**Project kick-off: bomb disposal robot**

Police bomb squads need a remote-controlled robot that drives up to a suspect object, looks at it and carries it away, so that nobody has to walk there. One national office buys for all squads, 60 robots a year. Squads bring their own tools, which have an ISO 9409-1-50-4-M6 flange.

What it must do:

- Pass along a train or aircraft aisle 450 mm wide. For road use it may be wider, up to a 700 mm doorway.
- Reach 8 km/h on level ground, climb stairs of 35 degrees, and use its arm on ramps of 10 degrees.
- Hold 5 kg at 1.4 m ahead of its body, and at 0.9 m to the side of its centre line.
- Reach an overhead locker 1.9 m above the floor.
- Grip objects up to 100 mm wide with 200 N.
- Run for two hours on 24 V batteries. Whatever is changed at the scene comes off without tools.
- Weigh no more than 120 kg ready for use, and stow in a van bay 1.0 m long, 0.7 m wide and 1.0 m high.
- Work in rain and dust, in air of up to 45 °C.

When someone presses stop on the robot, or the radio link drops, vehicle and arm must hold still. After a stop the operator must still see through the cameras. If the arm's drives fail, a technician must be able to fold it by hand. The arm will hit door frames and the vehicle will drop off kerbs; neither may break a gear.

Works cost should stay below €70,000 a robot, with no more than €20,000 spent on tooling in all. Processes and suppliers are open.

## Design

**1. Turn the brief into loads**

I allow 90 kg for the robot and 5 kg for the object. On 35 degree stairs the tracks must pull 95 × 9.81 × sin 35° = 535 N.

For the arm I estimate 6 kg at 0.45 m from the shoulder, 8 kg at 0.95 m and 4 kg at 1.45 m, fully out. With 5 kg at 1.616 m the shoulder holds (2.7 + 7.6 + 5.8 + 8.1) × 9.81 = 237 N m. That case sizes the arm.

**2. A long footprint that folds: four flippers**

A fixed tracked hull with one pair of flippers is simpler. In a 1.0 m bay, though, its fixed end can stand at most 0.5 m from the middle, and it can't lift its whole hull to bring the arm higher. Four flippers, each with its own track, put both tipping lines 681 mm from the middle when their lower runs lie flat. Folded up, they leave the running gear about 840 mm long.

With the arm level and loaded ahead, the robot's weight holds it down with 61 × 0.681 + 11 × 0.453 = 47 kg m, against 15 kg m ahead of the line.

**3. Narrow on tracks, fast on wheels**

The tracks are 62 mm wide and the robot measures 400 mm over them. At the drives' 950 deg/s they run at 16.6 × 0.116 = 1.9 m/s, or 6.9 km/h, which is too slow. A gear for 8 km/h would leave 20 × 6.9 / 8 = 17 N m a corner, hardly more than stairs ask. Instead, 302 mm wheels slip onto the sprockets and give 16.6 × 0.151 = 2.5 m/s, or 9.0 km/h. Three pins drive each wheel and one hand screw holds it. The width is then 616 mm.

**4. Two drives on one axis at each corner**

A travel motor in line outside the track would add 137 mm a side and block the aisle. Both motors therefore lie inside the hull, beside the axle. The 20 mm travel axle runs inside the flipper's 50 mm pivot tube.

- Travel: 0.8 N m × 28 × 0.9 = 20 N m a corner. Stairs ask 535 × 0.116 / 4 = 15.5 N m.
- Flipper: 0.48 N m × 900 × 0.44 = 190 N m. Raised on its tips, with 65% of the weight in front, each front flipper carries 303 N at 0.495 m, or 150 N m.

**5. An arm that lengthens**

The seven axes are turret, shoulder, telescope, elbow, forearm roll, wrist pitch and gripper roll. A fixed upper arm of 780 mm would reach as far with one drive fewer, but its elbow would swing 780 mm out even for work close in, among seats. The telescope draws that back to 490 mm.

At full stroke the two loaded guide pads are 80 mm apart and bear about 1,900 N each. On 32 × 16 mm that is 3.7 MPa, which acetal carries dry.

**6. Worms where the arm is heavy, strain-wave gears where it is slim**

A worm gives 39:1 or 42:1 in one stage from parts that we can turn and hob. Its far end takes a spanner at the shoulder and a hand crank at the elbow, which the brief needs. In a planetary gearmotor, brake and encoder take up that end. In forearm and wrist, hollow strain-wave units let the wires through the middle.

| Axis | Needs, N m | Rated, N m |
|---|---|---|
| Turret, 10° ramp | 250 × sin 10° = 43 | 80 |
| Shoulder | 237 | 250 |
| Elbow | 81 | 105 |
| Forearm roll, hand bent square | 20 | 35 |
| Wrist pitch | 20 | 35 |
| Gripper roll, 5 kg held 0.1 m off axis | 5 | 15 |

The telescope has 1,500 N; its dry guides should take about 550 N. At the shoulder the worm pushes its wheel with 250 / 0.063 = 4.0 kN. Two thirds of that, 2.6 kN, falls on the nearer bearing, 50 × 72 × 12 mm. On a 10 degree ramp the arm's side load, 237 × sin 10° = 41 N m at the shoulder, adds 41 / 0.03 = 1.4 kN at right angles to that.

**7. Let a blow slip**

In flippers, turret, shoulder and elbow, a disc spring presses two cones into the gear. With 10 kN, friction of 0.1 and a 12 degree taper, the shoulder slips at 2 × 0.1 × 10,000 × 0.0394 / sin 12° = 379 N m. Flippers slip at about 300, turret and elbow at 190.

The joints beyond must be stronger. Two 8 mm dowels on a 70 mm circle carry the shoulder's 375 N m at 5.4 kN each, or 107 MPa. An absolute sensor behind each clutch still knows the true angle after a slip.

**8. Fingers that stay parallel**

One screw moves a crosshead, which swings two parallelograms. Its 1,770 N give 885 × 24 / 85 = 250 N at each finger, and no less anywhere in the stroke. The pads open to 121 mm. The palm sits on the ISO flange, so a squad's own tool can replace it. The plate on the palm and four M6 screws must come off first, and the grip motor too, as its lead screw stands 46 mm out of the flange.

**9. Supply, stop and cables**

- Two 25.2 V, 30 Ah packs hold 1.5 kWh. They slide onto studs, and spring plungers catch them.
- The stop button cuts the coils of the motor relays. Brakes close; telescope and grip have self-locking screws. Cameras and sensors run on a separate 12 V rail and stay on.
- One bus climbs through the turret's slip ring, along the joint axes, and through the telescope in a rolling loop. At the elbow it runs outside in a sealed hose.

**10. No moulds at 60 a year**

The tooling budget rules out dies and moulds for so many different housings.

- Housings: 6061, milled or turned; parts under high load, such as flippers, arm root and palm: 7075.
- Belly pan, battery covers and flat lids: 5052 sheet, laser-cut, bent only where needed.
- Pivots: 7075, turned.
- Gears: 16MnCr5, hobbed and case-hardened; worm wheels: bronze, hobbed with a throat.
- Gear guards and cable carrier: nylon powder, since milling them would turn most of a block into chips.
- One pivot tube serves four flippers and the shoulder; one worm set serves turret and elbow.
- Bought: motors, strain-wave units, bearings, seals, tracks, 4.00-4 tyres, packs, cameras, radio.

**Order of assembly**

1. Build two corner drives on each side plate. Tighten each clutch nut before the gear case's screws, or the spring presses through the bearings' balls.
2. Fit main board and cameras to the belly pan; add the sides and the deck sills.
3. Build the turret on its deck, swing its worm into mesh, and close the hull.
4. Add shoulder, telescope, elbow, forearm and hand, threading the bus as the arm grows. Shim the guides.
5. Close the covers and slide the batteries on.
6. Mount flippers, sprockets, tracks and wheels.

For service, a knob on each flipper lets a lever draw the frame back to change its track. Grease reaches the turret's worm through a nipple.

**Check against the brief**

The model doesn't yet have the changes that this list demands before release: it still has the screwed-on gripper with soldered leads and the controller's 1.0 m limit, and it lacks the hand winding for telescope and wrist.

- Aisle and doorway: met, 400 of 450 mm and 616 of 700 mm.
- Speed: met, 9.0 km/h on wheels against 8.
- Stairs: drive torque met before track friction; friction, grip and balance to be tested.
- Arm on ramps: turret torque met; balance to be worked out and tested. Across the slope on tracks, the 45 mm in hand (below) allow a centre of gravity no higher than 45 / tan 10° = 255 mm.
- 5 kg ahead: met on the estimated masses. At 1.4 m from the hull's nose the shoulder holds (2.7 + 8 × 0.76 + 4 × 1.26 + 5 × 1.43) × 9.81 = 206 N m of its 250. Fully out, at 1.59 m, it has only 5% in hand, which isn't settled until the arm is weighed.
- 5 kg to the side: met on level ground, on the estimated masses. With the tool 1.0 m from the turret's axis I estimate that the centre of gravity can lie 192 mm out, just where the cleats' flat tops end, so nothing would be in hand. The controller so far allows that 1.0 m. Before release it must keep the sideways moment of the arm with 5 kg in its hand within 14 kg m, and on tracks also the tool within 0.9 m to the side. The centre of gravity then stays within 14 / 95 = 0.147 m, which leaves 45 mm on tracks. Wheels need the 14 kg m too: fully out to the side, the arm would bring 6 × 0.51 + 8 × 1.01 + 4 × 1.51 + 5 × 1.67 = 25.5 kg m, and 25.5 / 95 = 0.27 m lies beyond the tyres' middles at 0.258 m. With the upper arm upright and the forearm level, 5 kg at 0.9 m asks for only 6 × 0.06 + 8 × 0.23 + 4 × 0.73 + 5 × 0.9 = 9.6 kg m. Side slopes need the wheels on.
- Height: met with the hand pointing up, about 2.1 m against 1.9 m. With the hand level it is 1.8 m, or 2.2 m on flippers turned straight down, where balance is to be tested.
- Grip: met, 121 mm and 250 N against 100 mm and 200 N.
- Two hours: to be tested; the packs allow 750 W on average.
- Changes without tools: met for batteries and wheels; missed for the gripper, which is screwed on. Before release the gripper with its motor, and any squad's tool in its place, must be made to go on and come off by hand; what that adds at the hand counts against the shoulder's 5%, so its load has to be worked out again.
- Squads' own tools: the flange fits, but the grip motor's soldered leads make a change slow; a plug must replace the solder.
- Mass: 90 kg estimated, perhaps more; to be weighed.
- Stowing: width met, 616 of 700 mm; length and height, about 850 and 880 mm, to be tested.
- Rain, dust and heat: to be tested.
- Stop and lost radio: provided for; to be tested.
- Folding by hand: shoulder and elbow can be wound. Room for the spanner at the shoulder is to be tested. The turret can be pushed round against its clutch, with 190 / 1.0 = 190 N at 1.0 m from its axis; whether the vehicle stays put under that is to be tested. Missed for telescope and wrist, which can't be wound from outside. Before release both must be made to wind by hand from outside, with any brake lifted; the room for that has to be worked out, as has folding with the forearm's roll stuck, since it can't be wound either.
- Blows: to be tested. Flippers, turret, shoulder and elbow have clutches; the gears of travel, forearm roll, wrist and gripper roll have none. The shock torque on these has to be worked out, and a clutch added wherever it exceeds the gears' strength.
- Cost: neither the €70,000 a robot nor the €20,000 for tooling, such as hobs and fixtures, is costed; both need quotes. Shared pivots and worm sets, sheet covers and the absence of moulds serve it.

Still open: the frame that backs the telescope tube's mouth bears an estimated 120 MPa, to be worked out for fatigue; the bus bends tightly at its carrier, which needs a wider bend or a proven flex life; and software alone keeps arm, flippers and elbow camera apart, so hard stops or an independent cut-out must be worked out.

design.py (build123d, millimetres) builds the pieces and their assembly, and ends with product, the parts list, where each made piece names the folder of its shop programs. Its other words: bodies: what moves as one, the first standing still; joins: how the copies of a body hold; joints: a tree, each at 0 in the pose drawn; stops: copies that meet at the end of a range; loops: pins that close a linkage; couples: gears, screws, belts and cables; order: each copy with the way it comes from, and how far; show: about six seconds of the product at work; yearly: how many are made in a year; spec: the ratings, loads, sizes and flows of such a product; drives: what moves each axis; tools: tool points with their payload; harnesses: wires and cables with their ends, holds and runs, cut to length; tolerances: datums, sizes and fits that matter, by piece. Part 1 of 7:

FILE: design.py
"""Bomb disposal robot: four track flippers, four slip-on wheels, and a seven-axis arm with a parallel gripper."""

from collections import defaultdict
from contextlib import contextmanager
from math import acos, asin, atan, atan2, cos, degrees, dist, pi, radians, sin, sqrt, tan
from types import SimpleNamespace

from build123d import *


# Running gear and arm are drawn in side view: X runs along the link, Y is up, Z lies along the joint's axis.
# A pair (a, b) is a span from a to b. A third number at a corner is its radius, or its chamfer on a turned section.

FLIPPER_ANGLE, UPPER_ANGLE, FORE_ANGLE, HAND_ANGLE = -6.5, 40, -45.5, -65
TURRET_ANGLE, TURRET_CAMERA_TILT, ELBOW_CAMERA_TILT = -3, 40, 25
TELESCOPE_OUT, FINGER_ANGLE = 120, 24

# ---- Skeleton
WHEELBASE, GEAR_PLANE, TRACK_PLANE, WHEEL_PLANE = 410, 103, 66, 155  # track and wheel: outward from the gear plane
TIP_IDLER, LOW_IDLER = (494, 37), (162, -87)
IDLER_R, SPROCKET_R, TRACK_T, CLEAT_H = 66, 112, 8, 12
AXLE_Z = IDLER_R + TRACK_T + CLEAT_H - LOW_IDLER[0] * sin(radians(FLIPPER_ANGLE)) - LOW_IDLER[1] * cos(radians(FLIPPER_ANGLE))
TURRET_Y, SHOULDER_AHEAD = 228, 55
SHOULDER_PLANE, UPPER_PLANE, ELBOW_PLANE, FORE_PLANE = 43, 109, -96, 27  # to the right of the turret's axis
UPPER_SHORTEST, STROKE, FORE_LENGTH, WRIST_LENGTH = 490, 290, 435, 100


def polar(r, angle, centre=(0, 0)):
    return centre[0] + r * cos(radians(angle)), centre[1] + r * sin(radians(angle))


def bolt_circle(d, count, first=0, centre=(0, 0)):
    return [polar(d / 2, first + 360 * k / count, centre) for k in range(count)]


def grid(xs, ys):
    return [(x, y) for x in xs for y in ys]


# ---- Standards
CENTRE, UP, DOWN = [(0, 0)], (0, 0, 1), (0, 0, -1)
THICK_SHEET, THIN_SHEET, BOX_SHEET, LEAD_IN = 3.04, 1.9, 1.52, 0.5
GASKET_FREE, GASKET_T = 1.2, 1  # as cut, and squeezed
SLIP, WIDE_SLIP, PRESS = 0.02, 0.06, 0.005  # off the radius of a spigot, off that of one over 100 across, and on that of a journal
PIN_PRESS, KEY_PRESS = 0.02, 0.03  # off the reamed hole of a pressed m6 pin, and off the width of a keyseat (P9)
PIN_SLIP = 0.03  # the oversize reamer for holes that slide onto a pair of dowels
BOND_GAP, BUNG_HOLE = 0.25, 8.5  # round a spigot that is bonded into an extruded tube; for a rubber blanking plug
PITCH = {3: 0.5, 4: 0.7, 5: 0.8, 6: 1, 8: 1.25, 10: 1.5, 12: 1.5, 16: 1.5}
CLEARANCE = {3: 3.4, 4: 4.5, 5: 5.5, 6: 6.6, 8: 9}
COUNTERBORE = {3: 6.5, 4: 7.8, 5: 9.5, 6: 11, 8: 14}
CAP_HEAD = {3: (5.5, 2.5), 4: (7, 3), 5: (8.5, 4), 6: (10, 5), 8: (13, 6)}  # ISO 4762: head, key
BUTTON_HEAD = {3: (5.7, 2), 4: (7.6, 2.5), 5: (9.5, 3), 6: (10.5, 4)}  # ISO 7380: head, key
MOUNT_H, HEADER_H, HOSE_GLAND_M = 4, 6, 16
CLINCH_HOLE, GLAND_M, BOARD_T, BOARD_HOLE, SHORT_SPACER, FLOOR_SPACER, LONG_SPACER = 5.4, 12, 1.6, 3.2, 8, 12, 50

# ---- Hull
HULL_END, HULL_TOP, HULL_HALF, BEND_R = 307, 62, 125, 4
HULL_FRONT = [(75, -73), (115, -88), (275, -88), (HULL_END, -50), (HULL_END, HULL_TOP)]
HULL_LINE = [(-x, y) for x, y in reversed(HULL_FRONT)] + HULL_FRONT
HULL_FLOOR, HULL_KEEL, HULL_NOSE = HULL_FRONT[0][1], HULL_FRONT[1][1], HULL_END + THICK_SHEET
EDGE_X = 118.5  # the line of the screws in the side plates' edges
KEEL_SCREWS, END_SCREWS, DECK_SCREWS = (-255, -135, 135, 255), (-30, 43), (-295, -255, -125, -45, 45, 125, 255, 295)
DECK_SPLIT, LAP_Y, LAP_T, KEEL_DRAINS = 110, (84, 116), 4.76, grid([0], (-195, 195))
DRIVE_CAMERA_Y, DRIVE_CAMERA_SCREWS = 42, [(-20, 0), (20, 0)]
HULL_VENT, TOW_EYE, DRAIN_PLUG = (42, -76), (-28, -55), (53, -58)
MAIN_SWITCH, SWITCH_M, SWITCH_DEPTH = (40, 92), 16, 30
SILL, SILL_NOTCH, PAN_SHORT, SILL_SCREWS = 10, 2, 0.5, grid([56], (-52, 52))  # bar, notch and how far the pan ends below it
SILL_Y, SILL_DECK_SCREWS = HULL_END - SILL / 2, (-72, 0, 72)
LACING_BAR, LACING_HALF = (114, -24), 118
MAIN_BOARD, MAIN_BOARD_SCREWS = (200, 140), grid((-92, 0, 92), (-56, 56))

# ---- Batteries
BOX_W, BOX_L, BOX_H, BOX_Y = 220, 335, 76, -112.5
BOX_LIP, BOX_RIM, BOX_FLOOR, BOX_SCREW_Z, BOX_BEND_R = 4, 15, 2.5, 10, 2
BOX_SCREWS, LUG_SCREWS, KIT_SCREWS, LID_BAND, LID_CATCH = (-130, 71, 108), (-13, 13), grid((71, 108), [26]), (76, 0.76), (0, -40)
PLUNGER_Y, PLUNGER_PIN, LATCH_T = 159, 5, 4.76
STUDS, KEYHOLE_SLIDE, DECK_STUD_H, LID_STUD_H, STUD_TOP = grid((-90, 90), (-140, 60)), 14, 15, 6, 5.2
PACK_SCREWS, PLUG_Z, PLUG = grid((-60, 60), (-100, 120)), 25, (40, 14)
PACK_BACK, GAUGE_SOCKET, POLES, POLE_D, PLUG_ENTRY, SHROUD_WALL = -125, (55, -45), (-9, 9), 5, 10, 1.5
GAUGE_Z, HANDLE_SCREWS, BOX_VENT = 52, [(42, -60), (42, 60)], (42, 84)
BOX_LEVELS = (DECK_STUD_H, DECK_STUD_H + BOX_H + LID_STUD_H)
DOCK_Y, DOCK_H, DOCK_WALL = (59, 104), 134, 4
DOCK_SCREWS, LAP_SCREWS, DOCK_COVER_SCREWS = grid((-85, 85), [70]), grid((-88, -40, 40, 88), [95]), grid((24, 116), (-104, 104))
DOCK_WAY, SOCKET_SCREWS = (-30, 30, 70, 98), (-27, 27)
LATCH_SCREWS, FIN_SCREWS = [(78, z) for z in (40, 70, 100)], grid((50, 124), [61])

# ---- Pivot with slip clutch, shared by flippers, turret, shoulder and elbow; Z from the middle of the gear
PIVOT_BEARING, INNER_BEARING, PIVOT_SEAL, PIVOT_WAIST = (50, 72, 12), (45, 68, 12), (55, 63, 5), 35
PIVOT_END, NUT_Z, BOSS_BACK, INNER_BEARING_Z, CASE_BACK, SPRING_FLOOR, CASE_FLOOR = -34, -33, -28, -26, -19, -14.5, -10
OUTER_BEARING_Z, WALL, SEAL_Z, FLANGE, SPIGOT_END = 4, (9, 22), 17, (24, 35), 43
BOSS_FACE, BOSS_WALL, GEAR_HALF, SHIM_T = OUTER_BEARING_Z + 0.5, 5, 8, 0.5
CONE_D, CONE_T, CONE_GAP, STEEL_CONE_ANGLE, BRONZE_CONE_ANGLE = 80, 5.5, 2.5, 12, 15  # under load the gap still takes up 0.2 on the radius
CLUTCH_TOP, CLUTCH_SPRING_Z = OUTER_BEARING_Z - SHIM_T, INNER_BEARING_Z + INNER_BEARING[2]
CLUTCH_BACK = CLUTCH_TOP - 2 * CONE_T - CONE_GAP
SPLINE_ANGLES, SPLINE_W, SPLINE_FLOOR, SPLINE_START, SPLINE_END, SPLINE_PLAY = range(0, 360, 45), 9, 22.6, -8.5, 6.2, 0.1
FLANGE_SCREWS, FLANGE_DOWELS, DOWEL_OUT = bolt_circle(70, 6, 30), bolt_circle(70, 2), 6.5
NUT_THREAD, NUT_D, NUT_H, CODE_RING = 11, 58, 7, (66, 4.5)
SENSOR_Y, SENSOR_T = 38.5, 6
SENSOR_SCREWS = [(-8, SENSOR_Y), (8, SENSOR_Y)]

# ---- Corner drive
MODULE, TRAVEL_MODULE, BACKLASH = 2, 1.5, 0.12
FLIPPER_TEETH, TRAVEL_TEETH, GEAR_ROOM = (18, 50), (42, 42), 109
FLIPPER_MOTOR_ANGLE, TRAVEL_MOTOR_ANGLE = 17, -48
FLIPPER_MOTOR = polar(MODULE * sum(FLIPPER_TEETH) / 2, FLIPPER_MOTOR_ANGLE)
TRAVEL_MOTOR = polar(TRAVEL_MODULE * sum(TRAVEL_TEETH) / 2, TRAVEL_MOTOR_ANGLE)
FLIPPER_MOTOR_SIZE, TRAVEL_MOTOR_SIZE = (62, 156, 36, 50), (52, 137, 28, 40)  # across, long, pilot, bolt circle
FLIPPER_SPLINE, FLIPPER_FACE = (6, 16, 20, 4), (-GEAR_HALF - 1, GEAR_HALF)  # ISO 14: splines, bore, outside, width
TRAVEL_SHAFT, TRAVEL_KEY = (14, 5), (-44.5, -22.5)  # across, key
CASE_SCREWS, BRACKET_SCREWS, CASE_DOWELS = [(-64, 0), (38, 53)], [(78, -20), (9, -76)], [(-38, 50), (46, -46)]
BRACKET_PLATE, POST_SPIGOT, TRAVEL_GEARS, CASE_DOWEL_IN = (-51, -46.5), (13, 4), (-45, -35), 10
PINION_HUB, AXLE_GEAR_HUB, GEAR_RIM, GEAR_RECESS = (25, -22), (32, -55), 53, 6  # hubs: across, end
GUARD_R, GUARD_WALL, GUARD_SCREWS = 36, 2, [polar(50, TRAVEL_MOTOR_ANGLE + turn) for turn in (-22, 22)]
AXLE_BEARING, AXLE_TAIL_BEARING, AXLE_SEAL, AXLE_COLLAR, AXLE_END = (20, 42, 12), (20, 37, 9), (25, 42, 6), (36, 55), 96
AXLE_START, AXLE_SPACER, AXLE_CIRCLIP, PINION_BUSH = AXLE_GEAR_HUB[1] + 0.2, (20.5, 25), (19, 25, 1.2), (14.04, 16.04, 10)
KEY, GEAR_KEY, HUB_KEY, AXLE_HOLLOW = 6, (AXLE_START, TRAVEL_GEARS[1]), (56, 88), 4

# ---- Flipper and wheel; Z from the middle of the track, or of the tyre
TRACK_W, SPROCKET_TEETH, SPROCKET_HALF, LUG_R, LUG_W = 62, 25, 11, 4, 12
HORN_Z, HORN_H = (12, 19), 10
SPROCKET_BOSS, HUB_FOOT_D, DRIVE_PINS, DRIVE_PIN_OUT = (36, 26), 58, bolt_circle(47, 3, 60), 8
FRAME_HALF, TONGUE_HALF, SPRING_SEAT, TONGUE_END, GUIDE_END = 10, 17, 130, 162, 216
CLAMP_SCREWS, CLAMP_GAP, KNOB_AT = grid((172, 191, 210), (-21.5, 21.5)), 0.2, (255, 0)
SPRING_D, SPRING_WIRE, SPRING_FREE, GUIDE_PIN_IN, KNOB_SEAT, IDLER_PIN_HALF = 18.4, 3, 39, 14, 5, 20
RAIL_L, RAIL_H, RAIL_W, RAIL_SEAT, SADDLE = 300, 20, 22, 9, (30, 38, 8)
TOP_RAIL_SCREWS, LOW_RAIL_SCREWS = (115, 129), (12, 122, 288)
TOP_RAIL_START, LOW_RAIL_START = 122, 27
IDLER_BEARING, IDLER_HOLES, IDLER_BACK, IDLER_SEAT, IDLER_RIM = (12, 28, 8), bolt_circle(81, 6), 20, 25, IDLER_R - 3
TYRE_R, TYRE_HALF, TYRE_LUGS, BEAD_R, RIM_HALF, RIM_WEB = 151, 50, 12, 50.8, 35, 4  # 4.00-4
RIM_SCREWS, RIM_HOLES, RIM_HOLE, HUB_END, HUB_HOLLOW = bolt_circle(66, 4, 45), bolt_circle(66, 4), 22, 19, (28, 13)
HUB_PILOT, RETAINER_STUD, RETAINER_SHANK, RETAINER_WASHER, BEAD_GRIP, VALVE_R, VALVE_NOTCH = 36, 20, 18, (18.3, 29, 1.8), 1.1, 38, 4.5
RETAINER_DISC, RETAINER_REACH = (56, 6), WHEEL_PLANE + HUB_END + RETAINER_WASHER[2] - AXLE_END + RETAINER_STUD - 3

# ---- Turret; heights from the underside of its deck, then from the foot of the ring
DECK_H, DECK_CEILING, DECK_FLANGE = 46, 39, 6
RING_SCREWS, RING_FLANGE, RING_PILOT = bolt_circle(170, 8, 22.5), 6, 100
SLEW_BEARING, SLEW_Z, SLEW_GRIP = (55, 120, 15), 7, 9.5
SLEW_OUTER_SCREWS, SLEW_INNER_SCREWS, NECK_SCREWS = bolt_circle(105, 8), bolt_circle(65, 8), bolt_circle(110, 6)
SPINDLE_FLANGE, SPINDLE_WAY_D, NECK_BORE, NECK_ROOF = (23, 33), 34, 95, (95, 104)
TURRET_SEAL, NECK_WAY_D, NECK_HOLLOW = (126, 131, 5), 20, (114, 52)
HEAD_SCREWS, NECK_WAY = [(-6, -32), (-6, 32), (-32, -16), (-32, 16)], (-14, 0)
HEAD_DOWELS, SPINDLE_DOWELS = grid([-20], (-36, 36)), bolt_circle(122, 2, 30)
SLIP_RING_SCREWS, SLIP_RING_H = bolt_circle(41, 3), 28
BREATHER, BREATHER_W, BREATHER_DEPTH = [polar(r, 67.5) for r in (12, 26)], 5, 3  # the arm breathes into the vented hull
TOOL_BAY, TOOL_BAY_FLOOR = (93, -87), 6
TURRET_WORM_H, TURRET_WORM_ANGLE, TURRET_MOTOR_SIZE, BRACKET_HALF, BRACKET_END = 18, 105, (40, 80), 21, 42
WORM_BRACKET_SCREWS, WORM_BRACKET_DOWELS = grid([-86], (-24, 0, 24)), grid([-87], (-35, 35))
MESH_WINDOW, MESH_WINDOW_DEPTH = (60, 31, 7), 14
TURRET_CLUTCH_Z = TURRET_WORM_H - DECK_H - CLUTCH_TOP - CLUTCH_BACK  # its wheel lies upside down

# ---- Gear pan under the turret's worm wheel; from the wheel's middle, the worm toward -X
PAN_BORE, PAN_D, PAN_FLOOR, PAN_PADS, PAN_SPIGOT, PAN_SEAL_Z, PAN_EAR, BRACKET_MOUTH_R = 106.5, 111, (-14, -11), -17.5, 1.5, -13, 6, 8
PAN_SCREWS, PAN_SENSOR_TURN, SEAL_SLEEVE = [polar(62, angle) for angle in (-110, -15, 80)], 75, (45.1, PIVOT_SEAL[0], 8)
STAY_SCREWS, STAY_Z = bolt_circle(90, 2, PAN_SENSOR_TURN), PAN_PADS - SHORT_SPACER
TURRET_NUT_Z, GREASE_WAY, GREASE_WAY_D, RING_STEP, BRACKET_GRIP = CLUTCH_SPRING_Z - SEAL_SLEEVE[2] - NUT_H, [(-73, 0)], 4.2, 13, 39


# ---- Worm drives: the worm lies along Y, its motor toward +Y

def worm_set(module, teeth, worm_d, bearing, shoulder, **sizes):
    """A single-start worm and its throated wheel. Lengths on the worm count from its middle."""
    lead = pi * module
    return SimpleNamespace(module=module, teeth=teeth, worm_d=worm_d, bearing=bearing, shoulder=shoulder, journal=shoulder + bearing[2],
                           x=-(worm_d + module * teeth) / 2, lead=lead, helix=degrees(atan(module / worm_d)), hob_r=worm_d / 2 + 1.25 * module,
                           throat_r=worm_d / 2 - module + 0.05, root_w=lead / 2 - 2.5 * module * tan(radians(20)), **sizes)


# At rated torque the flanks bear about 330 MPa at the shoulder and 300 at the elbow; tin bronze lasts at 425 (DIN 3996)
LIGHT_SET = worm_set(2.5, 39, 28.5, (15, 35, 11), 28, thread=19, tail=51, half=10, wheel_d=103.5, recess=CONE_D)  # turret and elbow
HEAVY_SET = worm_set(3, 42, 34, (15, 42, 13), 35, thread=24, tail=75, half=11, wheel_d=133, recess=110)  # shoulder
WORM_BACKLASH, ROOT_RISE, FACE_RELIEF = 0.3, 0.27, 0.15
WORM_NECK, WORM_STUB, WORM_SHIM, THRUST_BORE = 21, 12, 0.3, 28
COUPLING_D, COUPLING_SLOT, COUPLING_PLAY = 26, 11, 0.2
WORM_FLATS = COUPLING_SLOT - COUPLING_PLAY  # DIN 475, for a spanner of 11
ELBOW_CAN = SimpleNamespace(r=36, bore=67, length=83, gearhead=44, screws=bolt_circle(56, 4, 45), screw="Cap M4x16", grip=9, plug_turn=40)
SHOULDER_CAN = SimpleNamespace(r=39.5, bore=75, length=70, gearhead=56, screws=bolt_circle(64, 4, 45), screw="Cap M4x70", grip=62, plug_turn=160)
ELBOW_CASE = SimpleNamespace(gears=LIGHT_SET, can=ELBOW_CAN, r=64, room=110, top=20, tail=64,
                             screws=[polar(59.5, angle) for angle in (-138, -38, 20, 75, 125)])
SHOULDER_CASE = SimpleNamespace(gears=HEAVY_SET, can=SHOULDER_CAN, r=76, room=136, top=24, tail=52,
                                screws=[polar(72, angle) for angle in (-120, -60, 0, 60, 125)])
LID_T, LID_DOWELS = 4.5, [polar(59.5, angle) for angle in (-105, -10, 105)]
CAN_R, CAN_FOOT, TAIL_R, TAIL_STEP_Y = 36, 64, 29, -14
CAP_SCREWS, CAP_T = grid((-15.5, 15.5), (-15.5, 15.5)), 6
SEAL_CAP_SCREWS, SEAL_CAP_T, WORM_SEAL, CRANK_HOLE = [polar(25, angle) for angle in (-140, -60, 60, 140)], 7, (15, 24, 5), 22
BACK_SCREWS, BACK_DOWELS, BACK_BOSS_D = bolt_circle(82, 6), bolt_circle(82, 2, 150), 96
CABLE_CAP_SCREWS = BACK_SCREWS[:1] + BACK_SCREWS[3:]
CAN_HEADROOM, CRANK_TUBE = 4.5, (57.15, 1.5, 165)
CAN_SEAL_Z, ROOF_GROOVE, PLUG_RISE, PLUG_REACH = 5, 1.15, 21, 22
CAN_ROOF, GEARHEAD_CLEAR, TAIL_CAP_T, CABLE_GROOVE_Y = 4, 5, 20, 28
BRAKE_RELEASE = (0, -23)

# ---- Turret head; X and Y from the shoulder's axis, Z from the turret's
HEAD_BACK, HEAD_FOOT, HEAD_BROW, HEAD_TOP, HEAD_Z, HEAD_WALL = -160, -87, 52, 80, (-56, 6), 8
HEAD_LINE = [(HEAD_BACK, HEAD_FOOT, 20), (68, HEAD_FOOT, 62), (68, HEAD_BROW, 50), (-5, HEAD_BROW, 12), (-35, HEAD_TOP, 22), (HEAD_BACK, HEAD_TOP, 20)]
HEAD_COVER_SCREWS = [(-135, 76), (-92, 76), (-50, 76), (10, 48), (64, -12), (-10, -83), (-135, -83), (-156, 0)]
COVER_FLANGE, COVER_H, SPEAKER_AT, RADIO_AT, COVER_STUDS = 24, 44, (0, -14), (-88, 4), grid((-58, -138), [-64])
RADIO_SCREWS, SPEAKER_SCREWS, COVER_KNOB = [(-28, 42), (28, 42), (-22, -44), (22, -44)], grid((-21, 21), (-21, 21)), (-141, -22)
COVER_CHANNEL, PORT_COVER, PORT_COVER_SCREWS, PORT_COVER_GRIP = (-46, 6, 5), (24, 44, 12), grid([0], (-16, 16)), 4
AERIAL_SOCKETS, DATA_SOCKET, SOUND_SOCKET = grid((-12, 12), [-22]), (-3, 22), (14, 6)
HUB_BOARD, HUB_BOARD_SCREWS, TURRET_HUB = (88, 48), grid((-39, 39), (-19, 19)), (-100, 0)
DRIVER, DRIVER_AT, DRIVER_SCREWS = (56, 36, 14), (-116, 50), grid((-24.5, 24.5), [0])
POST_AT, POST_H, CAMERA_SCREWS, HEAD_GLAND = (-80, -27), 19, [(-32, -17), (32, -17)], (9, -25)
POD_H, POD_DEPTH, POD_SCREWS, POD_WAY = 34, 58, [(8, 24), (36, 24)], (22, 21)
ANTENNAS, STOP_AT, POD_LID_SCREWS = [(-41, 60), (-18, 56)], (-30, -32), [(-5, -56), (-5, 71), (-53, -15), (-53, 35)]
CAMERA_BASE, CAMERA_TILT_Z, CAMERA_GRIP = (76, 50, 30), 105, 9
COVER_SKIN, POD_ROOF, ANTENNA_STUD, POD_WAY_D, CAMERA_WAY_D = 4, 5, 9, 14, 18

# ---- Upper arm; Z from its middle
ROOT_R, ROOT_Z, ROOT_FLOOR, ROOT_SPIGOT = 46, (-31, 25), -22, (50, 100)
ROOT_COVER_SCREWS = grid((43,), (-39, 39)) + [(-41.5, 0), polar(41.5, 120), polar(41.5, 240)]
ROOT_KIT_SCREWS = grid((-16, 16), [0])
TUBE_H, TUBE_W, TUBE_BEVEL, TUBE_WALL, TUBE_END = 62, 50, 8, 3, 515
TUBE_SCREWS, SPINDLE_SCREWS, ROOT_WAY = [(0, 62), (0, 82)], [(21, -11), (21, 11), (-21, -11)], (-22.5, 13.5)
SLEEVE, OUTER_H, OUTER_W, SLEEVE_STEP, GUIDE_GAP = (-362, -235), 78, 62, 3, 2
OUTER_SPLIT = TUBE_W / 2 + GUIDE_GAP
BUTTON_D, BUTTON_STEM, BUTTON_IN, SIDE_BUTTONS, STEM_PRESS, GUIDE_PLAY, WIPER_T = 16, 7, 8.5, (-14, 14), 0.048, 0.05, 2
WEAR_PAD, PAD_PEGS, PEG_L, PAD_SHIM, MOUTH_WINDOW = (32, 16), (-8.5, 8.5), 5.5, 0.3, (42, 40, 8)
BUTTON_SHIM, MOUTH_WALL, MOUTH_CORNER, MOUTH_PLAY = (8, 14), 2.75, 4.5, 0.04
OUTER_COVER_SCREWS = grid((-340, -295, -250, -190, -130, -70, 0), (-36, 36))
PUSH_TUBE, PUSH_SEAT, ANCHOR_FACE, SPINDLE_LEAD = (25.4, 18.6, 345), 38, 43, 4
PUSH_THREAD, SPINDLE_MOTOR_D, SPINDLE_MOTOR_L, BUS_GROOVE_Z, CARRIER_SEAT = 16, 36, 82, -35, 24
BUS_WAY_D, BUS_WAY_Z, BUS_BUSH = 6.5, -32, (8, 6.2)
CONDUIT, CONDUIT_SPAN, CONDUIT_BUSH = (7.938, 0.7), (32, 295), (10, 6, 4)  # bush: across, on the tube, beyond it
CARRIER_T, CARRIER_WAY, CARRIER_LUG, LUG_WAYS = 6, (16.5, -7), (-27, -21), [(23, 14), (22, -7)]
CARRIER_POST, POST_END = (22.5, 3.5), -34

# ---- Elbow and forearm; Z from the turret's axis
ELBOW_R, ELBOW_Z, ELBOW_NOSE, ELBOW_HALF = 46, (-44, 64), 120, 40
ELBOW_FLANGE, ELBOW_FLANGE_SCREWS, ELBOW_LID_SCREWS = (59, 65), bolt_circle(70, 6, 30), bolt_circle(79, 6)
ELBOW_BEARING, ELBOW_BEARING_Z, ELBOW_LID_BEARING, ELBOW_SHAFT_BORE = (55, 72, 9), 42, (50, 65, 7), 38
ELBOW_DOWELS = bolt_circle(70, 2, 120)
ELBOW_BORE, ELBOW_PILOT, ELBOW_LID_GRIP, NECK_DOWELS = 68, 48, 10, bolt_circle(79, 2, 90)
CABLE_CAP_H, CABLE_CAP_GRIP, CAP_GLAND_ANGLE, CAP_GLAND_R, CAP_GLAND_Z = 26, 6, -90, 46, 14
CAMERA_PAD_ANGLE, CAMERA_PAD_R = 114, 48
BAY_X, BAY_Z, BAY_FLOOR, BAY_NICHE = (48, 104), (-38, 58), -33, 38
HATCH_SCREWS, BUS_GLAND, ELBOW_GLANDS = grid((-34, 44), (44, 110)), (88, 26), [(88, 4), (66, 26)]
ACTUATOR_L, ACTUATOR_EARS, ACTUATOR_SCREWS, OUTPUT_SCREWS = 72, 8, grid((-32, 32), (-32, 32)), bolt_circle(36, 6)
FORE_TUBE, FORE_WALL, FORE_FLANGE, FORE_SPIGOT, FORE_SCREWS = 60.325, 2.5, 6, 28, (-21, 21)
FORE_CORNER, BARREL_NECK = 5, -50
FORE_TUBE_L = FORE_LENGTH + BARREL_NECK - ELBOW_NOSE - ACTUATOR_L - FORE_FLANGE
FORE_SEAT, FORE_SEAT_L, FORE_SEAT_ROWS = 55.8, 36, (9, 27)
FORE_TUBE_SCREWS = grid(FORE_SCREWS, (*FORE_SEAT_ROWS, FORE_TUBE_L - FORE_SPIGOT / 2))
ACTUATOR_D, ACTUATOR_PILOT, ACTUATOR_SUNK, OUTPUT_PILOT, OUTPUT_GRIP = 80, 62, 16, 22, 4

# ---- Wrist; X and Y from the barrel's axis, Z from the seam between barrel and belt case
BARREL_R, BARREL_L, BARREL_AXIS = 47.5, 83, 30.2
BELT_CASE, BELT_FLOOR, BELT_COVER_T, PULLEYS, PULLEY_D = -39, -6, 7, (-34, -26), (14, 42)
BARREL_SCREWS = bolt_circle(84, 4, 45)
BELT_COVER_SCREWS = [(0, 42), (0, -42), (-42, 0), (132, 32), (132, -32)]
PITCH_MOTOR_SCREWS, REDUCER_SCREWS, REDUCER_BACK, WRIST_WAY = bolt_circle(32, 4, 45), bolt_circle(62, 6), -25, (33, 0)
WRIST_BOARD, WRIST_BOARD_SCREWS = (54, 66), grid((-13, 13), (-28, 28))
REDUCER_PILOT, PITCH_MOTOR_PILOT, BARREL_GRIP, BARREL_WAY_D = 54, 22, 8, 38
WAVE_HUB, WAVE_FLAT, PULLEY_SCREW, PULLEY_SCREW_ANGLES = (17.4, 24, 22.5), 11.3, (4, 8, 2), (0, 90)  # screw: thread, length, key
PITCH_MOTOR, BELT_TAKE_UP = (0.5, 0), (-0.5, 2.5)
BRIDGE_SCREWS, BRIDGE_SPACER, PITCH_SHAFT_FLAT = grid([48], (-6, 6)), 30, 2.5
PITCH_MOTOR_SIZE, PITCH_CODE_RING, PITCH_SENSOR_X, SENSOR_SKIN = (50, 47), (68, 76, 2.5), 37, 1

# ---- Hand; from the pitch axis. The roll unit's pieces have Z along the tool, X up and Y to the right
HAND_BACK, HAND_HALF, HAND_SIDE, HAND_WALL, HAND_FLOOR, HAND_GAP = -36, 38, 41, 3, -37, 3
ROLL_BLOCK, NOSE_END, TOOL_FACE = (92, 104), 123, 131
BLOCK_SCREWS, HAND_LID_SCREWS = [(-6, 98), (14, 98)], grid((-29.5,), (-29, 29)) + grid((98,), (-23.5, 23.5))
ROLL_MODULE, ROLL_TEETH, ROLL_MOTOR_ANGLE = 1, (17, 48), 131
ROLL_MOTOR = polar(ROLL_MODULE * sum(ROLL_TEETH) / 2, ROLL_MOTOR_ANGLE)
ROLL_BEARING, ROLL_GEAR, ROLL_KEY, ROLL_SHAFT_END = (35, 47, 7), (104, 115), 4, 16
ROLL_MOTOR_CIRCLE, NOSE_SCREWS, RING_POSTS, RING_SPACER = 20, [(27, -29), (27, 29), (-27, -29)], [(-18, -24), (18, 24)], 80
ROLL_MOTOR_SIZE, GRIP_MOTOR_SIZE, ROLL_BUSH, ROLL_CODE_RING, ROLL_SENSOR_Y = (26, 104), (22, 86), (6.04, 8.04, 4), (28.04, 38, 4.5), -25
ROLL_FACE, ROLL_KEY_SPAN, ROLL_SHAFT_BORE, ROLL_MOTOR_SHAFT = (105, 114), (105, 114), 23, (9, 7)  # shaft: across, hexagon
ROLL_RING = (33.7, 38.3, 1.5)  # snap ring SW 35
ROLL_RING_Z = ROLL_BLOCK[1] - ROLL_BEARING[2] - ROLL_RING[2]
HAND_LID_Z, ROLL_MOTOR_PILOT, ROLL_MOTOR_GRIP, NOSE_GRIP, TOOL_SPIGOT = 38, 12, 7, 10, 3
TOOL_CIRCLE, TOOL_PILOT, TOOL_RECESS, TOOL_PIN_D = 50, 31.5, 6.3, 6  # ISO 9409-1-50-4-M6
TOOL_SCREWS, TOOL_PIN = bolt_circle(TOOL_CIRCLE, 4, 45), [(0, TOOL_CIRCLE / 2)]
HAND_KIT_SCREWS = grid((-26, 0, 26), [-18])
HAND_CAMERA_X, HAND_CAMERA_SCREWS = 64, [(0, -16), (0, 16)]

# ---- Gripper; X along the tool from the flange, Y the way the fingers open
PALM_L, PALM_HALF, LINK_HALF, FINGER_HALF, FORK_PLAY = 50, 25, 8, 14, 0.1
DRIVE_PIVOT, GUIDE_PIVOT, LINK_L, PIN_D, PIN_PLAY = (31, 41), (13, 57), 85, 5, 0.03
KNUCKLE = (GUIDE_PIVOT[0] - DRIVE_PIVOT[0], GUIDE_PIVOT[1] - DRIVE_PIVOT[1])
LEVER_LEAN, LEVER_HALF, CROSS_PIN_Y, CROSS_PIN_D = 8, 4.5, 17, 6
CROSSHEAD_D, CROSSHEAD_PLAY, CROSSHEAD_WEB = 25, 0.05, 6  # its round guide in the palm
LEVER_ARM, GRIP_SCREW_L = DRIVE_PIVOT[1] - CROSS_PIN_Y, 62
GRIP_MOTOR_SCREWS = [(0, -8.5), (0, 8.5)]
PAD_X, PAD_Y, PAD_T, CROSSHEAD = (16, 89), -21.5, 2, (-13, 9)
PALM_FLOOR, PALM_SEAT, FORK_FLOOR, PALM_PLATE_SCREWS = 6, 9, 8, [(0, -17), (0, 17)]

ALONG_X, ALONG_Y, ALONG_Z = Plane.YZ, Plane.ZX, Plane.XY  # sketches on these have (y, z), (z, x) and (x, y)


# ======================================================================== Sketches and features

def disc(d, spots=CENTRE):
    with BuildSketch() as sketch:
        with Locations(*spots):
            Circle(d / 2)
    return sketch.sketch


def ring(bore, d):
    with BuildSketch() as sketch:
        Circle(d / 2)
        Circle(bore / 2, mode=Mode.SUBTRACT)
    return sketch.sketch


def hexagon(flats):
    with BuildSketch() as sketch:
        RegularPolygon(flats / 2, 6, major_radius=False)
    return sketch.sketch


def outline(corners, ease=fillet):
    with BuildSketch() as sketch:
        Polygon(*[corner[:2] for corner in corners], align=None)
        for x, y, size in (corner for corner in corners if len(corner) == 3 and corner[2]):
            ease(sketch.vertices().sort_by_distance((x, y, 0))[0], size)
    return sketch.sketch


def rect(x0, x1, y0, y1, r=0):
    return outline([(x0, y0, r), (x1, y0, r), (x1, y1, r), (x0, y1, r)])


def panel(w, h, r=0, at=(0, 0)):
    return rect(at[0] - w / 2, at[0] + w / 2, at[1] - h / 2, at[1] + h / 2, r)


def tangents(circles):
    """The outward direction of each straight of a band that runs anticlockwise round circles (x, y, r)."""
    pairs = zip(circles, circles[1:] + circles[:1])
    return [degrees(atan2(b[1] - a[1], b[0] - a[0]) - acos((a[2] - b[2]) / dist(a[:2], b[:2]))) for a, b in pairs]


def wrap(circles, grow=0):
    """What a taut band round these circles encloses."""
    out = tangents(circles)
    with BuildSketch() as sketch:
        with BuildLine():
            for k, here in enumerate(circles):
                then, sweep = circles[(k + 1) % len(circles)], (out[k] - out[k - 1]) % 360
                ThreePointArc(*[polar(here[2] + grow, out[k - 1] + sweep * share, here) for share in (0, 0.5, 1)])
                Line(polar(here[2] + grow, out[k], here), polar(then[2] + grow, out[k], then))
        make_face()
    return sketch.sketch


def slot(a, b, w):
    return wrap([(*a, w / 2), (*b, w / 2)])


def blend(r, *shapes, less=()):
    """Shapes merged into one, with every corner that is left rounded."""
    with BuildSketch() as sketch:
        for shape in shapes:
            add(shape)
        for shape in less:
            add(shape, mode=Mode.SUBTRACT)
    ends = [(edge @ end, edge % end) for edge in sketch.edges() for end in (0, 1)]
    corners = [a for a, way in ends if any((a - b).length < 1e-4 and abs(way.dot(other)) < 0.999 for b, other in ends)]
    if not (r and corners):
        return sketch.sketch
    with BuildPart() as slab:
        extrude(sketch.sketch, 1, UP)
        fillet([edge for edge in slab.edges().filter_by(Axis.Z) if any(edge.distance_to(corner) < 1e-4 for corner in corners)], r)
    return Sketch([Pos(0, 0, -1) * slab.faces().sort_by(Axis.Z)[-1]])


def inset(shape, by):
    with BuildSketch() as sketch:
        add(shape)
        offset(amount=-by, kind=Kind.INTERSECTION)
    return sketch.sketch


def eased(shape, r):
    """What a cutter of this radius reaches of a pocket."""
    with BuildSketch() as sketch:
        add(inset(shape, r))
        offset(amount=r)
    return sketch.sketch


def flank(module, teeth, backlash, shift=0):
    """Root radius, and (radius, half the tooth's angle) up a 20 degree involute; the hob stands `shift` further out."""
    pitch_r, pressure = module * teeth / 2, radians(20)
    base, root, tip = pitch_r * cos(pressure), pitch_r - 1.25 * module + shift, pitch_r + module + shift
    radii = [max(base, root) + (tip - max(base, root)) * share for share in (0, 0.15, 0.4, 0.7, 1)]
    at_base = (pi * module / 2 + 2 * shift * tan(pressure) - backlash) / (2 * pitch_r) + tan(pressure) - pressure
    return root, [(r, degrees(at_base - tan(acos(base / r)) + acos(base / r))) for r in radii]


def involute(module, teeth, backlash):
    """A spur gear with a tooth on +X."""
    root, curve = flank(module, teeth, backlash)
    (foot, wide), (tip, narrow) = curve[0], curve[-1]
    with BuildLine() as tooth:
        for side in (-1, 1):
            Spline(*[polar(r, side * angle) for r, angle in curve])
            if foot > root:
                Line(polar(root, side * wide), polar(foot, side * wide))
        CenterArc((0, 0), tip, -narrow, 2 * narrow)
        CenterArc((0, 0), root, wide, 360 / teeth - 2 * wide)
    with BuildSketch() as sketch:
        make_face([edge.rotate(Axis.Z, 360 * k / teeth) for k in range(teeth) for edge in tooth.edges()])
    return sketch.sketch


def splined(count, bore, d, width):
    """A straight-sided spline."""
    with BuildSketch() as sketch:
        with PolarLocations(d / 2, count):
            Rectangle(d, width)
        Circle(d / 2, mode=Mode.INTERSECT)
        Circle(bore / 2)
    return sketch.sketch


def pad(sketch, start, end, plane=ALONG_Z, mode=Mode.ADD):
    extrude(plane.offset(start) * sketch, amount=end - start, dir=plane.z_dir, mode=mode)


def pocket(sketch, start, end, plane=ALONG_Z):
    pad(sketch, start, end, plane, Mode.SUBTRACT)


def turned(section, mode=Mode.ADD):
    """Revolves corners (radius, z) about Z."""
    revolve(Plane.XZ * outline(section, chamfer), Axis.Z, mode=mode)


def drilled(d, spots, mouth, end, plane=ALONG_Z):
    pocket(disc(d, spots), mouth, end, plane)


def seat(d, spots, mouth, end, plane=ALONG_Z):
    """A bored or reamed hole with a lead-in at its mouth."""
    drilled(d, spots, mouth, end, plane)
    with Locations(*[plane.location * Pos(*spot, mouth) * Rot(180 * (end < mouth), 0, 0) for spot in spots]):
        Cone(d / 2 + LEAD_IN, d / 2, LEAD_IN, align=(Align.CENTER, Align.CENTER, Align.MIN), mode=Mode.SUBTRACT)


def tapped(m, spots, mouth, end, plane=ALONG_Z):
    """A blind thread, with its tap drill two pitches deeper. A through thread is drilled(m, ...)."""
    drilled(m, spots, mouth, end, plane)
    drilled(round(m - PITCH[m], 1), spots, end, end + (2 if end > mouth else -2) * PITCH[m], plane)


def counterbored(m, spots, mouth, head, end, plane=ALONG_Z):
    drilled(CLEARANCE[m], spots, mouth, end, plane)
    drilled(COUNTERBORE[m], spots, mouth, head, plane)


def keyway_top(d, key):
    """DIN 6885: from the axis to the floor of a hub's keyway."""
    return d / 2 + key / 2 - 0.2


def keyway(d, key, start, end):
    pocket(rect(0, keyway_top(d, key), -key / 2, key / 2), start, end)


def keyseat_floor(d, key):
    return d / 2 - key / 2 - 0.5


def key_shape(key, span):
    return slot((0, span[0] + key / 2), (0, span[1] - key / 2), key)


def keyseat(d, key, span):
    pocket(key_shape(key - KEY_PRESS, span), d / 2, keyseat_floor(d, key), ALONG_X)


def moved_by(spots, by):
    return [(x + by[0], y + by[1]) for x, y in spots]


def turned_by(spots, angle):
    return [polar(y, angle + 90, polar(x, angle)) for x, y in spots]


def swapped(spots):
    return [(b, a) for a, b in spots]


def top_rim(part):
    return part.faces().sort_by(Axis.Z)[-1].outer_wire().edges()


# ======================================================================== Hull

def hull_side():
    """The side plate's outline, which is the inside of the belly pan."""
    radius = {HULL_TOP: 0, HULL_FLOOR: BEND_R + THICK_SHEET}
    return outline([(x, y, radius.get(y, BEND_R)) for x, y in HULL_LINE])


def gear_case_shape():
    ears = [wrap([(0, 0, 36), (*spot, 9 if spot in BRACKET_SCREWS else 8)]) for spot in (CASE_SCREWS[0], BRACKET_SCREWS[1], *CASE_DOWELS)]
    return blend(7, disc(116), wrap([(*BRACKET_SCREWS[0], 9), (*FLIPPER_MOTOR, 34.5), (*CASE_SCREWS[1], 8), (0, 0, 44)]), *ears)


def gear_room():
    return blend(5, disc(GEAR_ROOM), disc(62, [FLIPPER_MOTOR]))


def make_side_plate():
    inside, outside = WALL
    axles, edge, skin = [(-WHEELBASE / 2, 0), (WHEELBASE / 2, 0)], EDGE_X - GEAR_PLANE, 3
    hollow = [(-183, -82, 7), (-146, -82, 7), (-140, -72, 7), (-88, -72, 7), (-70, -66, 7), (72, -66, 7), (112, -82, 7), (124, -82, 7), (130, -72, 3),
              (140, -72, 3), (146, -82, 7), (205, -82, 7), (195, -59, 7), (176, -52), (156, -33, 7), (106, -33, 7), (106, -15, 7), (130, -15, 7), (130, 10, 7), (146, 16, 7),
              (156, 45, 7), (113, 45, 7), (102, 56, 7), (-102, 56, 10), (-102, -35, 8), (-149, -35, 7), (-149, -56, 7), (-180, -56, 7)]
    corners = [[(-292, 46, 7), (-253, 46, 7), (-265, 12, 7), (-292, 12, 7)],
               [(-292, -12, 7), (-264, -12, 7), (-251, -38), (-234, -52), (-215, -59, 7), (-205, -82, 7), (-244, -82, 7), (-250, -72, 3), (-280, -72, 7), (-292, -58, 7)],
               [(227, -82, 7), (244, -82, 7), (250, -72, 3), (280, -72, 7), (292, -58, 7), (292, -33, 7), (261, -35, 7), (261, -56, 7), (230, -56, 7)]]
    with BuildPart() as plate:
        pad(hull_side(), inside, outside)
        pocket(blend(7, outline(hollow), less=[disc(22, [DRAIN_PLUG]), disc(22, grid(DECK_SCREWS[3:5], [56]))]), inside, outside - skin)
        for corner in corners:
            pocket(outline(corner), inside, outside - skin)
        for axle in axles:
            pocket(Pos(axle) * gear_room(), inside, outside - skin)
            pad(disc(PIVOT_BEARING[1] + 2 * BOSS_WALL, [axle]), BOSS_FACE, outside - skin)
            pad(disc(26, moved_by([FLIPPER_MOTOR], axle)), inside, outside - skin)
            seat(16, moved_by([FLIPPER_MOTOR], axle), inside, inside + PINION_BUSH[2])
            drilled(8, moved_by(CASE_SCREWS + BRACKET_SCREWS, axle), inside, outside)
            seat(6 - PIN_PRESS, moved_by(CASE_DOWELS, axle), inside, outside)
        seat(PIVOT_BEARING[1], axles, BOSS_FACE, OUTER_BEARING_Z + PIVOT_BEARING[2])
        seat(PIVOT_SEAL[1], axles, outside, inside)
        drilled(8, [DRAIN_PLUG], inside, outside)
        drilled(8.1, grid((-LACING_BAR[0], LACING_BAR[0]), LACING_BAR[1:]), inside, LACING_HALF - GEAR_PLANE)
        tapped(5, grid([edge], DECK_SCREWS), HULL_TOP, HULL_TOP - 11, ALONG_Y)
        tapped(5, grid([edge], KEEL_SCREWS), HULL_KEEL, HULL_KEEL + 11, ALONG_Y)
        for end in (-1, 1):
            pocket(panel(2 * (SILL + 7), 2 * SILL, 7, (end * HULL_END, HULL_TOP)), inside, inside + SILL_NOTCH)
            tapped(5, grid(END_SCREWS, [edge]), end * HULL_END, end * (HULL_END - 11), ALONG_X)
    return plate.part

def make_belly_pan():
    """Bedded in sealant on the side plates and the sills. Its ends stop short of the deck, so that its bends have no say in the deck's seal."""
    edges = (-EDGE_X, EDGE_X)
    with BuildPart() as pan:
        with BuildSketch():
            add(inset(hull_side(), -THICK_SHEET))
            add(hull_side(), mode=Mode.SUBTRACT)
            add(rect(-2 * HULL_END, 2 * HULL_END, HULL_TOP - PAN_SHORT, 2 * HULL_TOP), mode=Mode.SUBTRACT)
        extrude(amount=HULL_HALF, both=True)
        drilled(6, grid(edges, KEEL_SCREWS), HULL_KEEL, HULL_KEEL - THICK_SHEET, ALONG_Y)
        drilled(BUNG_HOLE, KEEL_DRAINS, HULL_KEEL, HULL_KEEL - THICK_SHEET, ALONG_Y)
        drilled(CLEARANCE[3], MAIN_BOARD_SCREWS, HULL_FLOOR, HULL_FLOOR - THICK_SHEET, ALONG_Y)
        drilled(6, grid(END_SCREWS, edges), -HULL_NOSE, HULL_NOSE, ALONG_X)
        drilled(5, SILL_SCREWS, -HULL_NOSE, HULL_NOSE, ALONG_X)
        drilled(CLEARANCE[4], moved_by(swapped(DRIVE_CAMERA_SCREWS), (DRIVE_CAMERA_Y, 0)), -HULL_NOSE, HULL_NOSE, ALONG_X)
        drilled(CAMERA_WAY_D, [(DRIVE_CAMERA_Y, 0)], -HULL_NOSE, HULL_NOSE, ALONG_X)
        drilled(GLAND_M + 0.3, [HULL_VENT], -HULL_NOSE, 0, ALONG_X)
        drilled(CLEARANCE[8], [TOW_EYE], -HULL_NOSE, 0, ALONG_X)
        drilled(SWITCH_M + 0.3, [MAIN_SWITCH], -HULL_NOSE, 0, ALONG_X)
    return pan.part


def make_deck_sill():
    """Lies in milled notches of the side plates, flush with their tops, and carries the deck's gasket across nose or tail."""
    half = GEAR_PLANE + WALL[0] + SILL_NOTCH - 0.05
    with BuildPart() as sill:
        pad(rect(-half, half, HULL_END - SILL, HULL_END), HULL_TOP - SILL, HULL_TOP)
        tapped(4, grid(SILL_DECK_SCREWS, [SILL_Y]), HULL_TOP, HULL_TOP - 7.2)
        drilled(4, SILL_SCREWS, HULL_END, HULL_END - SILL, ALONG_Y)
    return sill.part


def make_lacing_bar():
    d, wall = CONDUIT
    with BuildPart() as bar:
        pad(ring(d - 2 * wall, d), -LACING_HALF, LACING_HALF)
    return bar.part


REAR_DECK_SCREWS = grid((-EDGE_X, EDGE_X), [y for y in DECK_SCREWS if y < DECK_SPLIT])
TURRET_DECK_SCREWS = grid((-EDGE_X, EDGE_X), [y - TURRET_Y for y in DECK_SCREWS if y > DECK_SPLIT])
TAIL_SILL_SCREWS, NOSE_SILL_SCREWS = grid(SILL_DECK_SCREWS, [-SILL_Y]), grid(SILL_DECK_SCREWS[::2], [SILL_Y - TURRET_Y])


def make_deck_gasket():
    with BuildPart() as gasket:
        pad(panel(2 * HULL_HALF, 2 * HULL_NOSE, 2), 0, GASKET_FREE)
        pocket(panel(2 * (GEAR_PLANE + WALL[0]), 2 * (HULL_END - SILL), 3), 0, GASKET_FREE)
        drilled(CLEARANCE[4], TAIL_SILL_SCREWS + moved_by(NOSE_SILL_SCREWS, (0, TURRET_Y)), 0, GASKET_FREE)
        drilled(CLEARANCE[5], grid((-EDGE_X, EDGE_X), DECK_SCREWS), 0, GASKET_FREE)
    return gasket.part


def make_rear_deck():
    with BuildPart() as deck:
        pad(rect(-HULL_HALF, HULL_HALF, -HULL_NOSE, DECK_SPLIT - 0.3, 2), -THICK_SHEET, 0)
        drilled(CLEARANCE[5], REAR_DECK_SCREWS + DOCK_SCREWS + LAP_SCREWS, 0, -THICK_SHEET)
        drilled(CLEARANCE[4], TAIL_SILL_SCREWS, 0, -THICK_SHEET)
        drilled(CLINCH_HOLE, moved_by(STUDS, (0, BOX_Y)), 0, -THICK_SHEET)
        pocket(rect(*DOCK_WAY, 7), 0, -THICK_SHEET)
    return deck.part


def deck_lap(half, thickness):
    with BuildPart() as lap:
        pad(blend(2, rect(-half, half, *LAP_Y), less=[rect(*DOCK_WAY, 7)]), 0, thickness)
        drilled(CLEARANCE[5], LAP_SCREWS, 0, thickness)
    return lap.part


def make_lap_strip():
    """Screwed through the rear deck into the dock, it hooks under the turret deck and presses a gasket across their seam."""
    return deck_lap(GEAR_PLANE + WALL[0] - 0.5, LAP_T)


def make_lap_gasket():
    return deck_lap(GEAR_PLANE + WALL[0], GASKET_FREE)


def make_battery_dock():
    back, front = DOCK_Y
    half = BOX_W / 2
    room = [(z, wall - half, 7) for z, wall in ((10, 11), (30, 11), (38, 5), (102, 5), (110, 11), (DOCK_H - 3, 11))]
    with BuildPart() as dock:
        pad(outline([(0, -half), (DOCK_H, -half, 6), (DOCK_H, half, 6), (0, half)]), back, front, ALONG_Y)
        pocket(outline(room + [(z, -x, r) for z, x, r in reversed(room)]), front, back + DOCK_WALL, ALONG_Y)
        for side in (-1, 1):
            pocket(rect(14, DOCK_H - 7, side * 36, side * 95, 10), back + DOCK_WALL, back + 2, ALONG_Y)
        for level in BOX_LEVELS:
            pocket(panel(PLUG[1] + 1, PLUG[0] + 1, 4.5, (level + PLUG_Z, 0)), back, back + DOCK_WALL, ALONG_Y)
            drilled(3, grid([level + PLUG_Z], SOCKET_SCREWS), back, back + DOCK_WALL, ALONG_Y)
        tapped(4, DOCK_COVER_SCREWS, front, front - 8, ALONG_Y)
        pocket(rect(*DOCK_WAY, 7), 0, 10)
        drilled(5, DOCK_SCREWS + LAP_SCREWS, 0, 12)
        drilled(4, LATCH_SCREWS, -half, 11 - half, ALONG_X)
    return dock.part


def make_dock_cover():
    with BuildPart() as cover:
        pad(rect(0.3, DOCK_H, -BOX_W / 2, BOX_W / 2, 6), 0, THIN_SHEET)
        drilled(CLEARANCE[4], DOCK_COVER_SCREWS, 0, THIN_SHEET)
    return cover.part


PLUNGERS = [(BOX_Y + PLUNGER_Y, level + BOX_SCREW_Z) for level in BOX_LEVELS]


def make_battery_latch():
    """Carries a spring plunger for each box, which drops in when the box is pushed home."""
    corners = [(36, 16, 3), (88, 16, 3), (88, 116, 3), (36, 116, 3), (36, 98, 3), (56, 98, 6), (56, 34, 6), (36, 34, 3)]
    with BuildPart() as latch:
        pad(outline(corners), 0, LATCH_T)
        drilled(CLEARANCE[4], LATCH_SCREWS, 0, LATCH_T)
        drilled(8, PLUNGERS, 0, LATCH_T)
    return latch.part


def make_box_lug():
    """A T-shaped lug on each side of a box, for a carrying strap."""
    half = [(20, 5, 3), (20, 16, 2), (33, 16, 2), (33, 21, 2)]
    with BuildPart() as lug:
        pad(outline(half + [(-y, z, r) for y, z, r in reversed(half)]), 0, THICK_SHEET)
        drilled(CLEARANCE[4], grid(LUG_SCREWS, [BOX_SCREW_Z]), 0, THICK_SHEET)
    return lug.part


def make_lid_band():
    """The raised band that stiffens a box's lid."""
    width, thickness = LID_BAND
    with BuildPart() as band:
        pad(panel(width, BOX_L - 8, 2), 0, thickness)
    return band.part


def make_lid_catch():
    with BuildPart() as catch:
        pad(panel(22, 26, 2), 0, THICK_SHEET)
        drilled(13, CENTRE, 0, THICK_SHEET)
    return catch.part


def make_box_fin():
    """Stands on the top box, and guides what is stacked on its studs."""
    with BuildPart() as fin:
        pad(outline([(32, 50, 3), (142, 50, 3), (142, 115, 25), (32, 115, 25)]), 0, THICK_SHEET)
        drilled(CLEARANCE[4], FIN_SCREWS, 0, THICK_SHEET)
    return fin.part


def stud(height):
    """A mushroom on which a battery box's keyhole slides."""
    neck, top, bore = height + BOX_FLOOR + 0.2, height + STUD_TOP, CLEARANCE[4] / 2
    with BuildPart() as part:
        turned([(bore, 0), (10, 0), (10, height, 0.5), (5, height), (5, neck), (7.5, neck), (7.5, top, 0.5), (bore, top)])
    return part.part


def make_deck_stud():
    return stud(DECK_STUD_H)


def make_lid_stud():
    return stud(LID_STUD_H)


def make_battery_base():
    rim_w, rim_l, rim = BOX_W - 2 * BOX_SHEET, BOX_L - 2 * BOX_SHEET - 0.6, 7
    screws = sorted((*BOX_SCREWS, *LUG_SCREWS, PLUNGER_Y))
    with BuildPart() as base:
        pad(panel(BOX_W, BOX_L + 3, 4), 0, BOX_LIP)
        pad(panel(rim_w, rim_l, 4), BOX_LIP, BOX_RIM)
        pocket(panel(rim_w - 2 * rim, rim_l - 6, 10), BOX_RIM, BOX_FLOOR)
        for start, end in zip(screws, screws[1:]):
            if end - start > 30:
                pocket(rect(3 - rim_w / 2, rim_w / 2 - 3, start + 5, end - 5, 10), BOX_RIM, BOX_FLOOR)
        for x, y in STUDS:
            pocket(blend(2, slot((x, y), (x, y + KEYHOLE_SLIDE), 10.4), disc(16, [(x, y + KEYHOLE_SLIDE)])), 0, BOX_FLOOR)
        drilled(CLEARANCE[4], PACK_SCREWS, 0, BOX_FLOOR)
        pocket(rect(-68, 68, -88, 108, 12), 0, BOX_FLOOR)  # closed by the pack's own case
        drilled(4, grid(BOX_SCREWS + LUG_SCREWS, [BOX_SCREW_Z]), -BOX_W, BOX_W, ALONG_X)
        drilled(CLEARANCE[PLUNGER_PIN], [(PLUNGER_Y, BOX_SCREW_Z)], -BOX_W, rim - BOX_W / 2, ALONG_X)
    return base.part
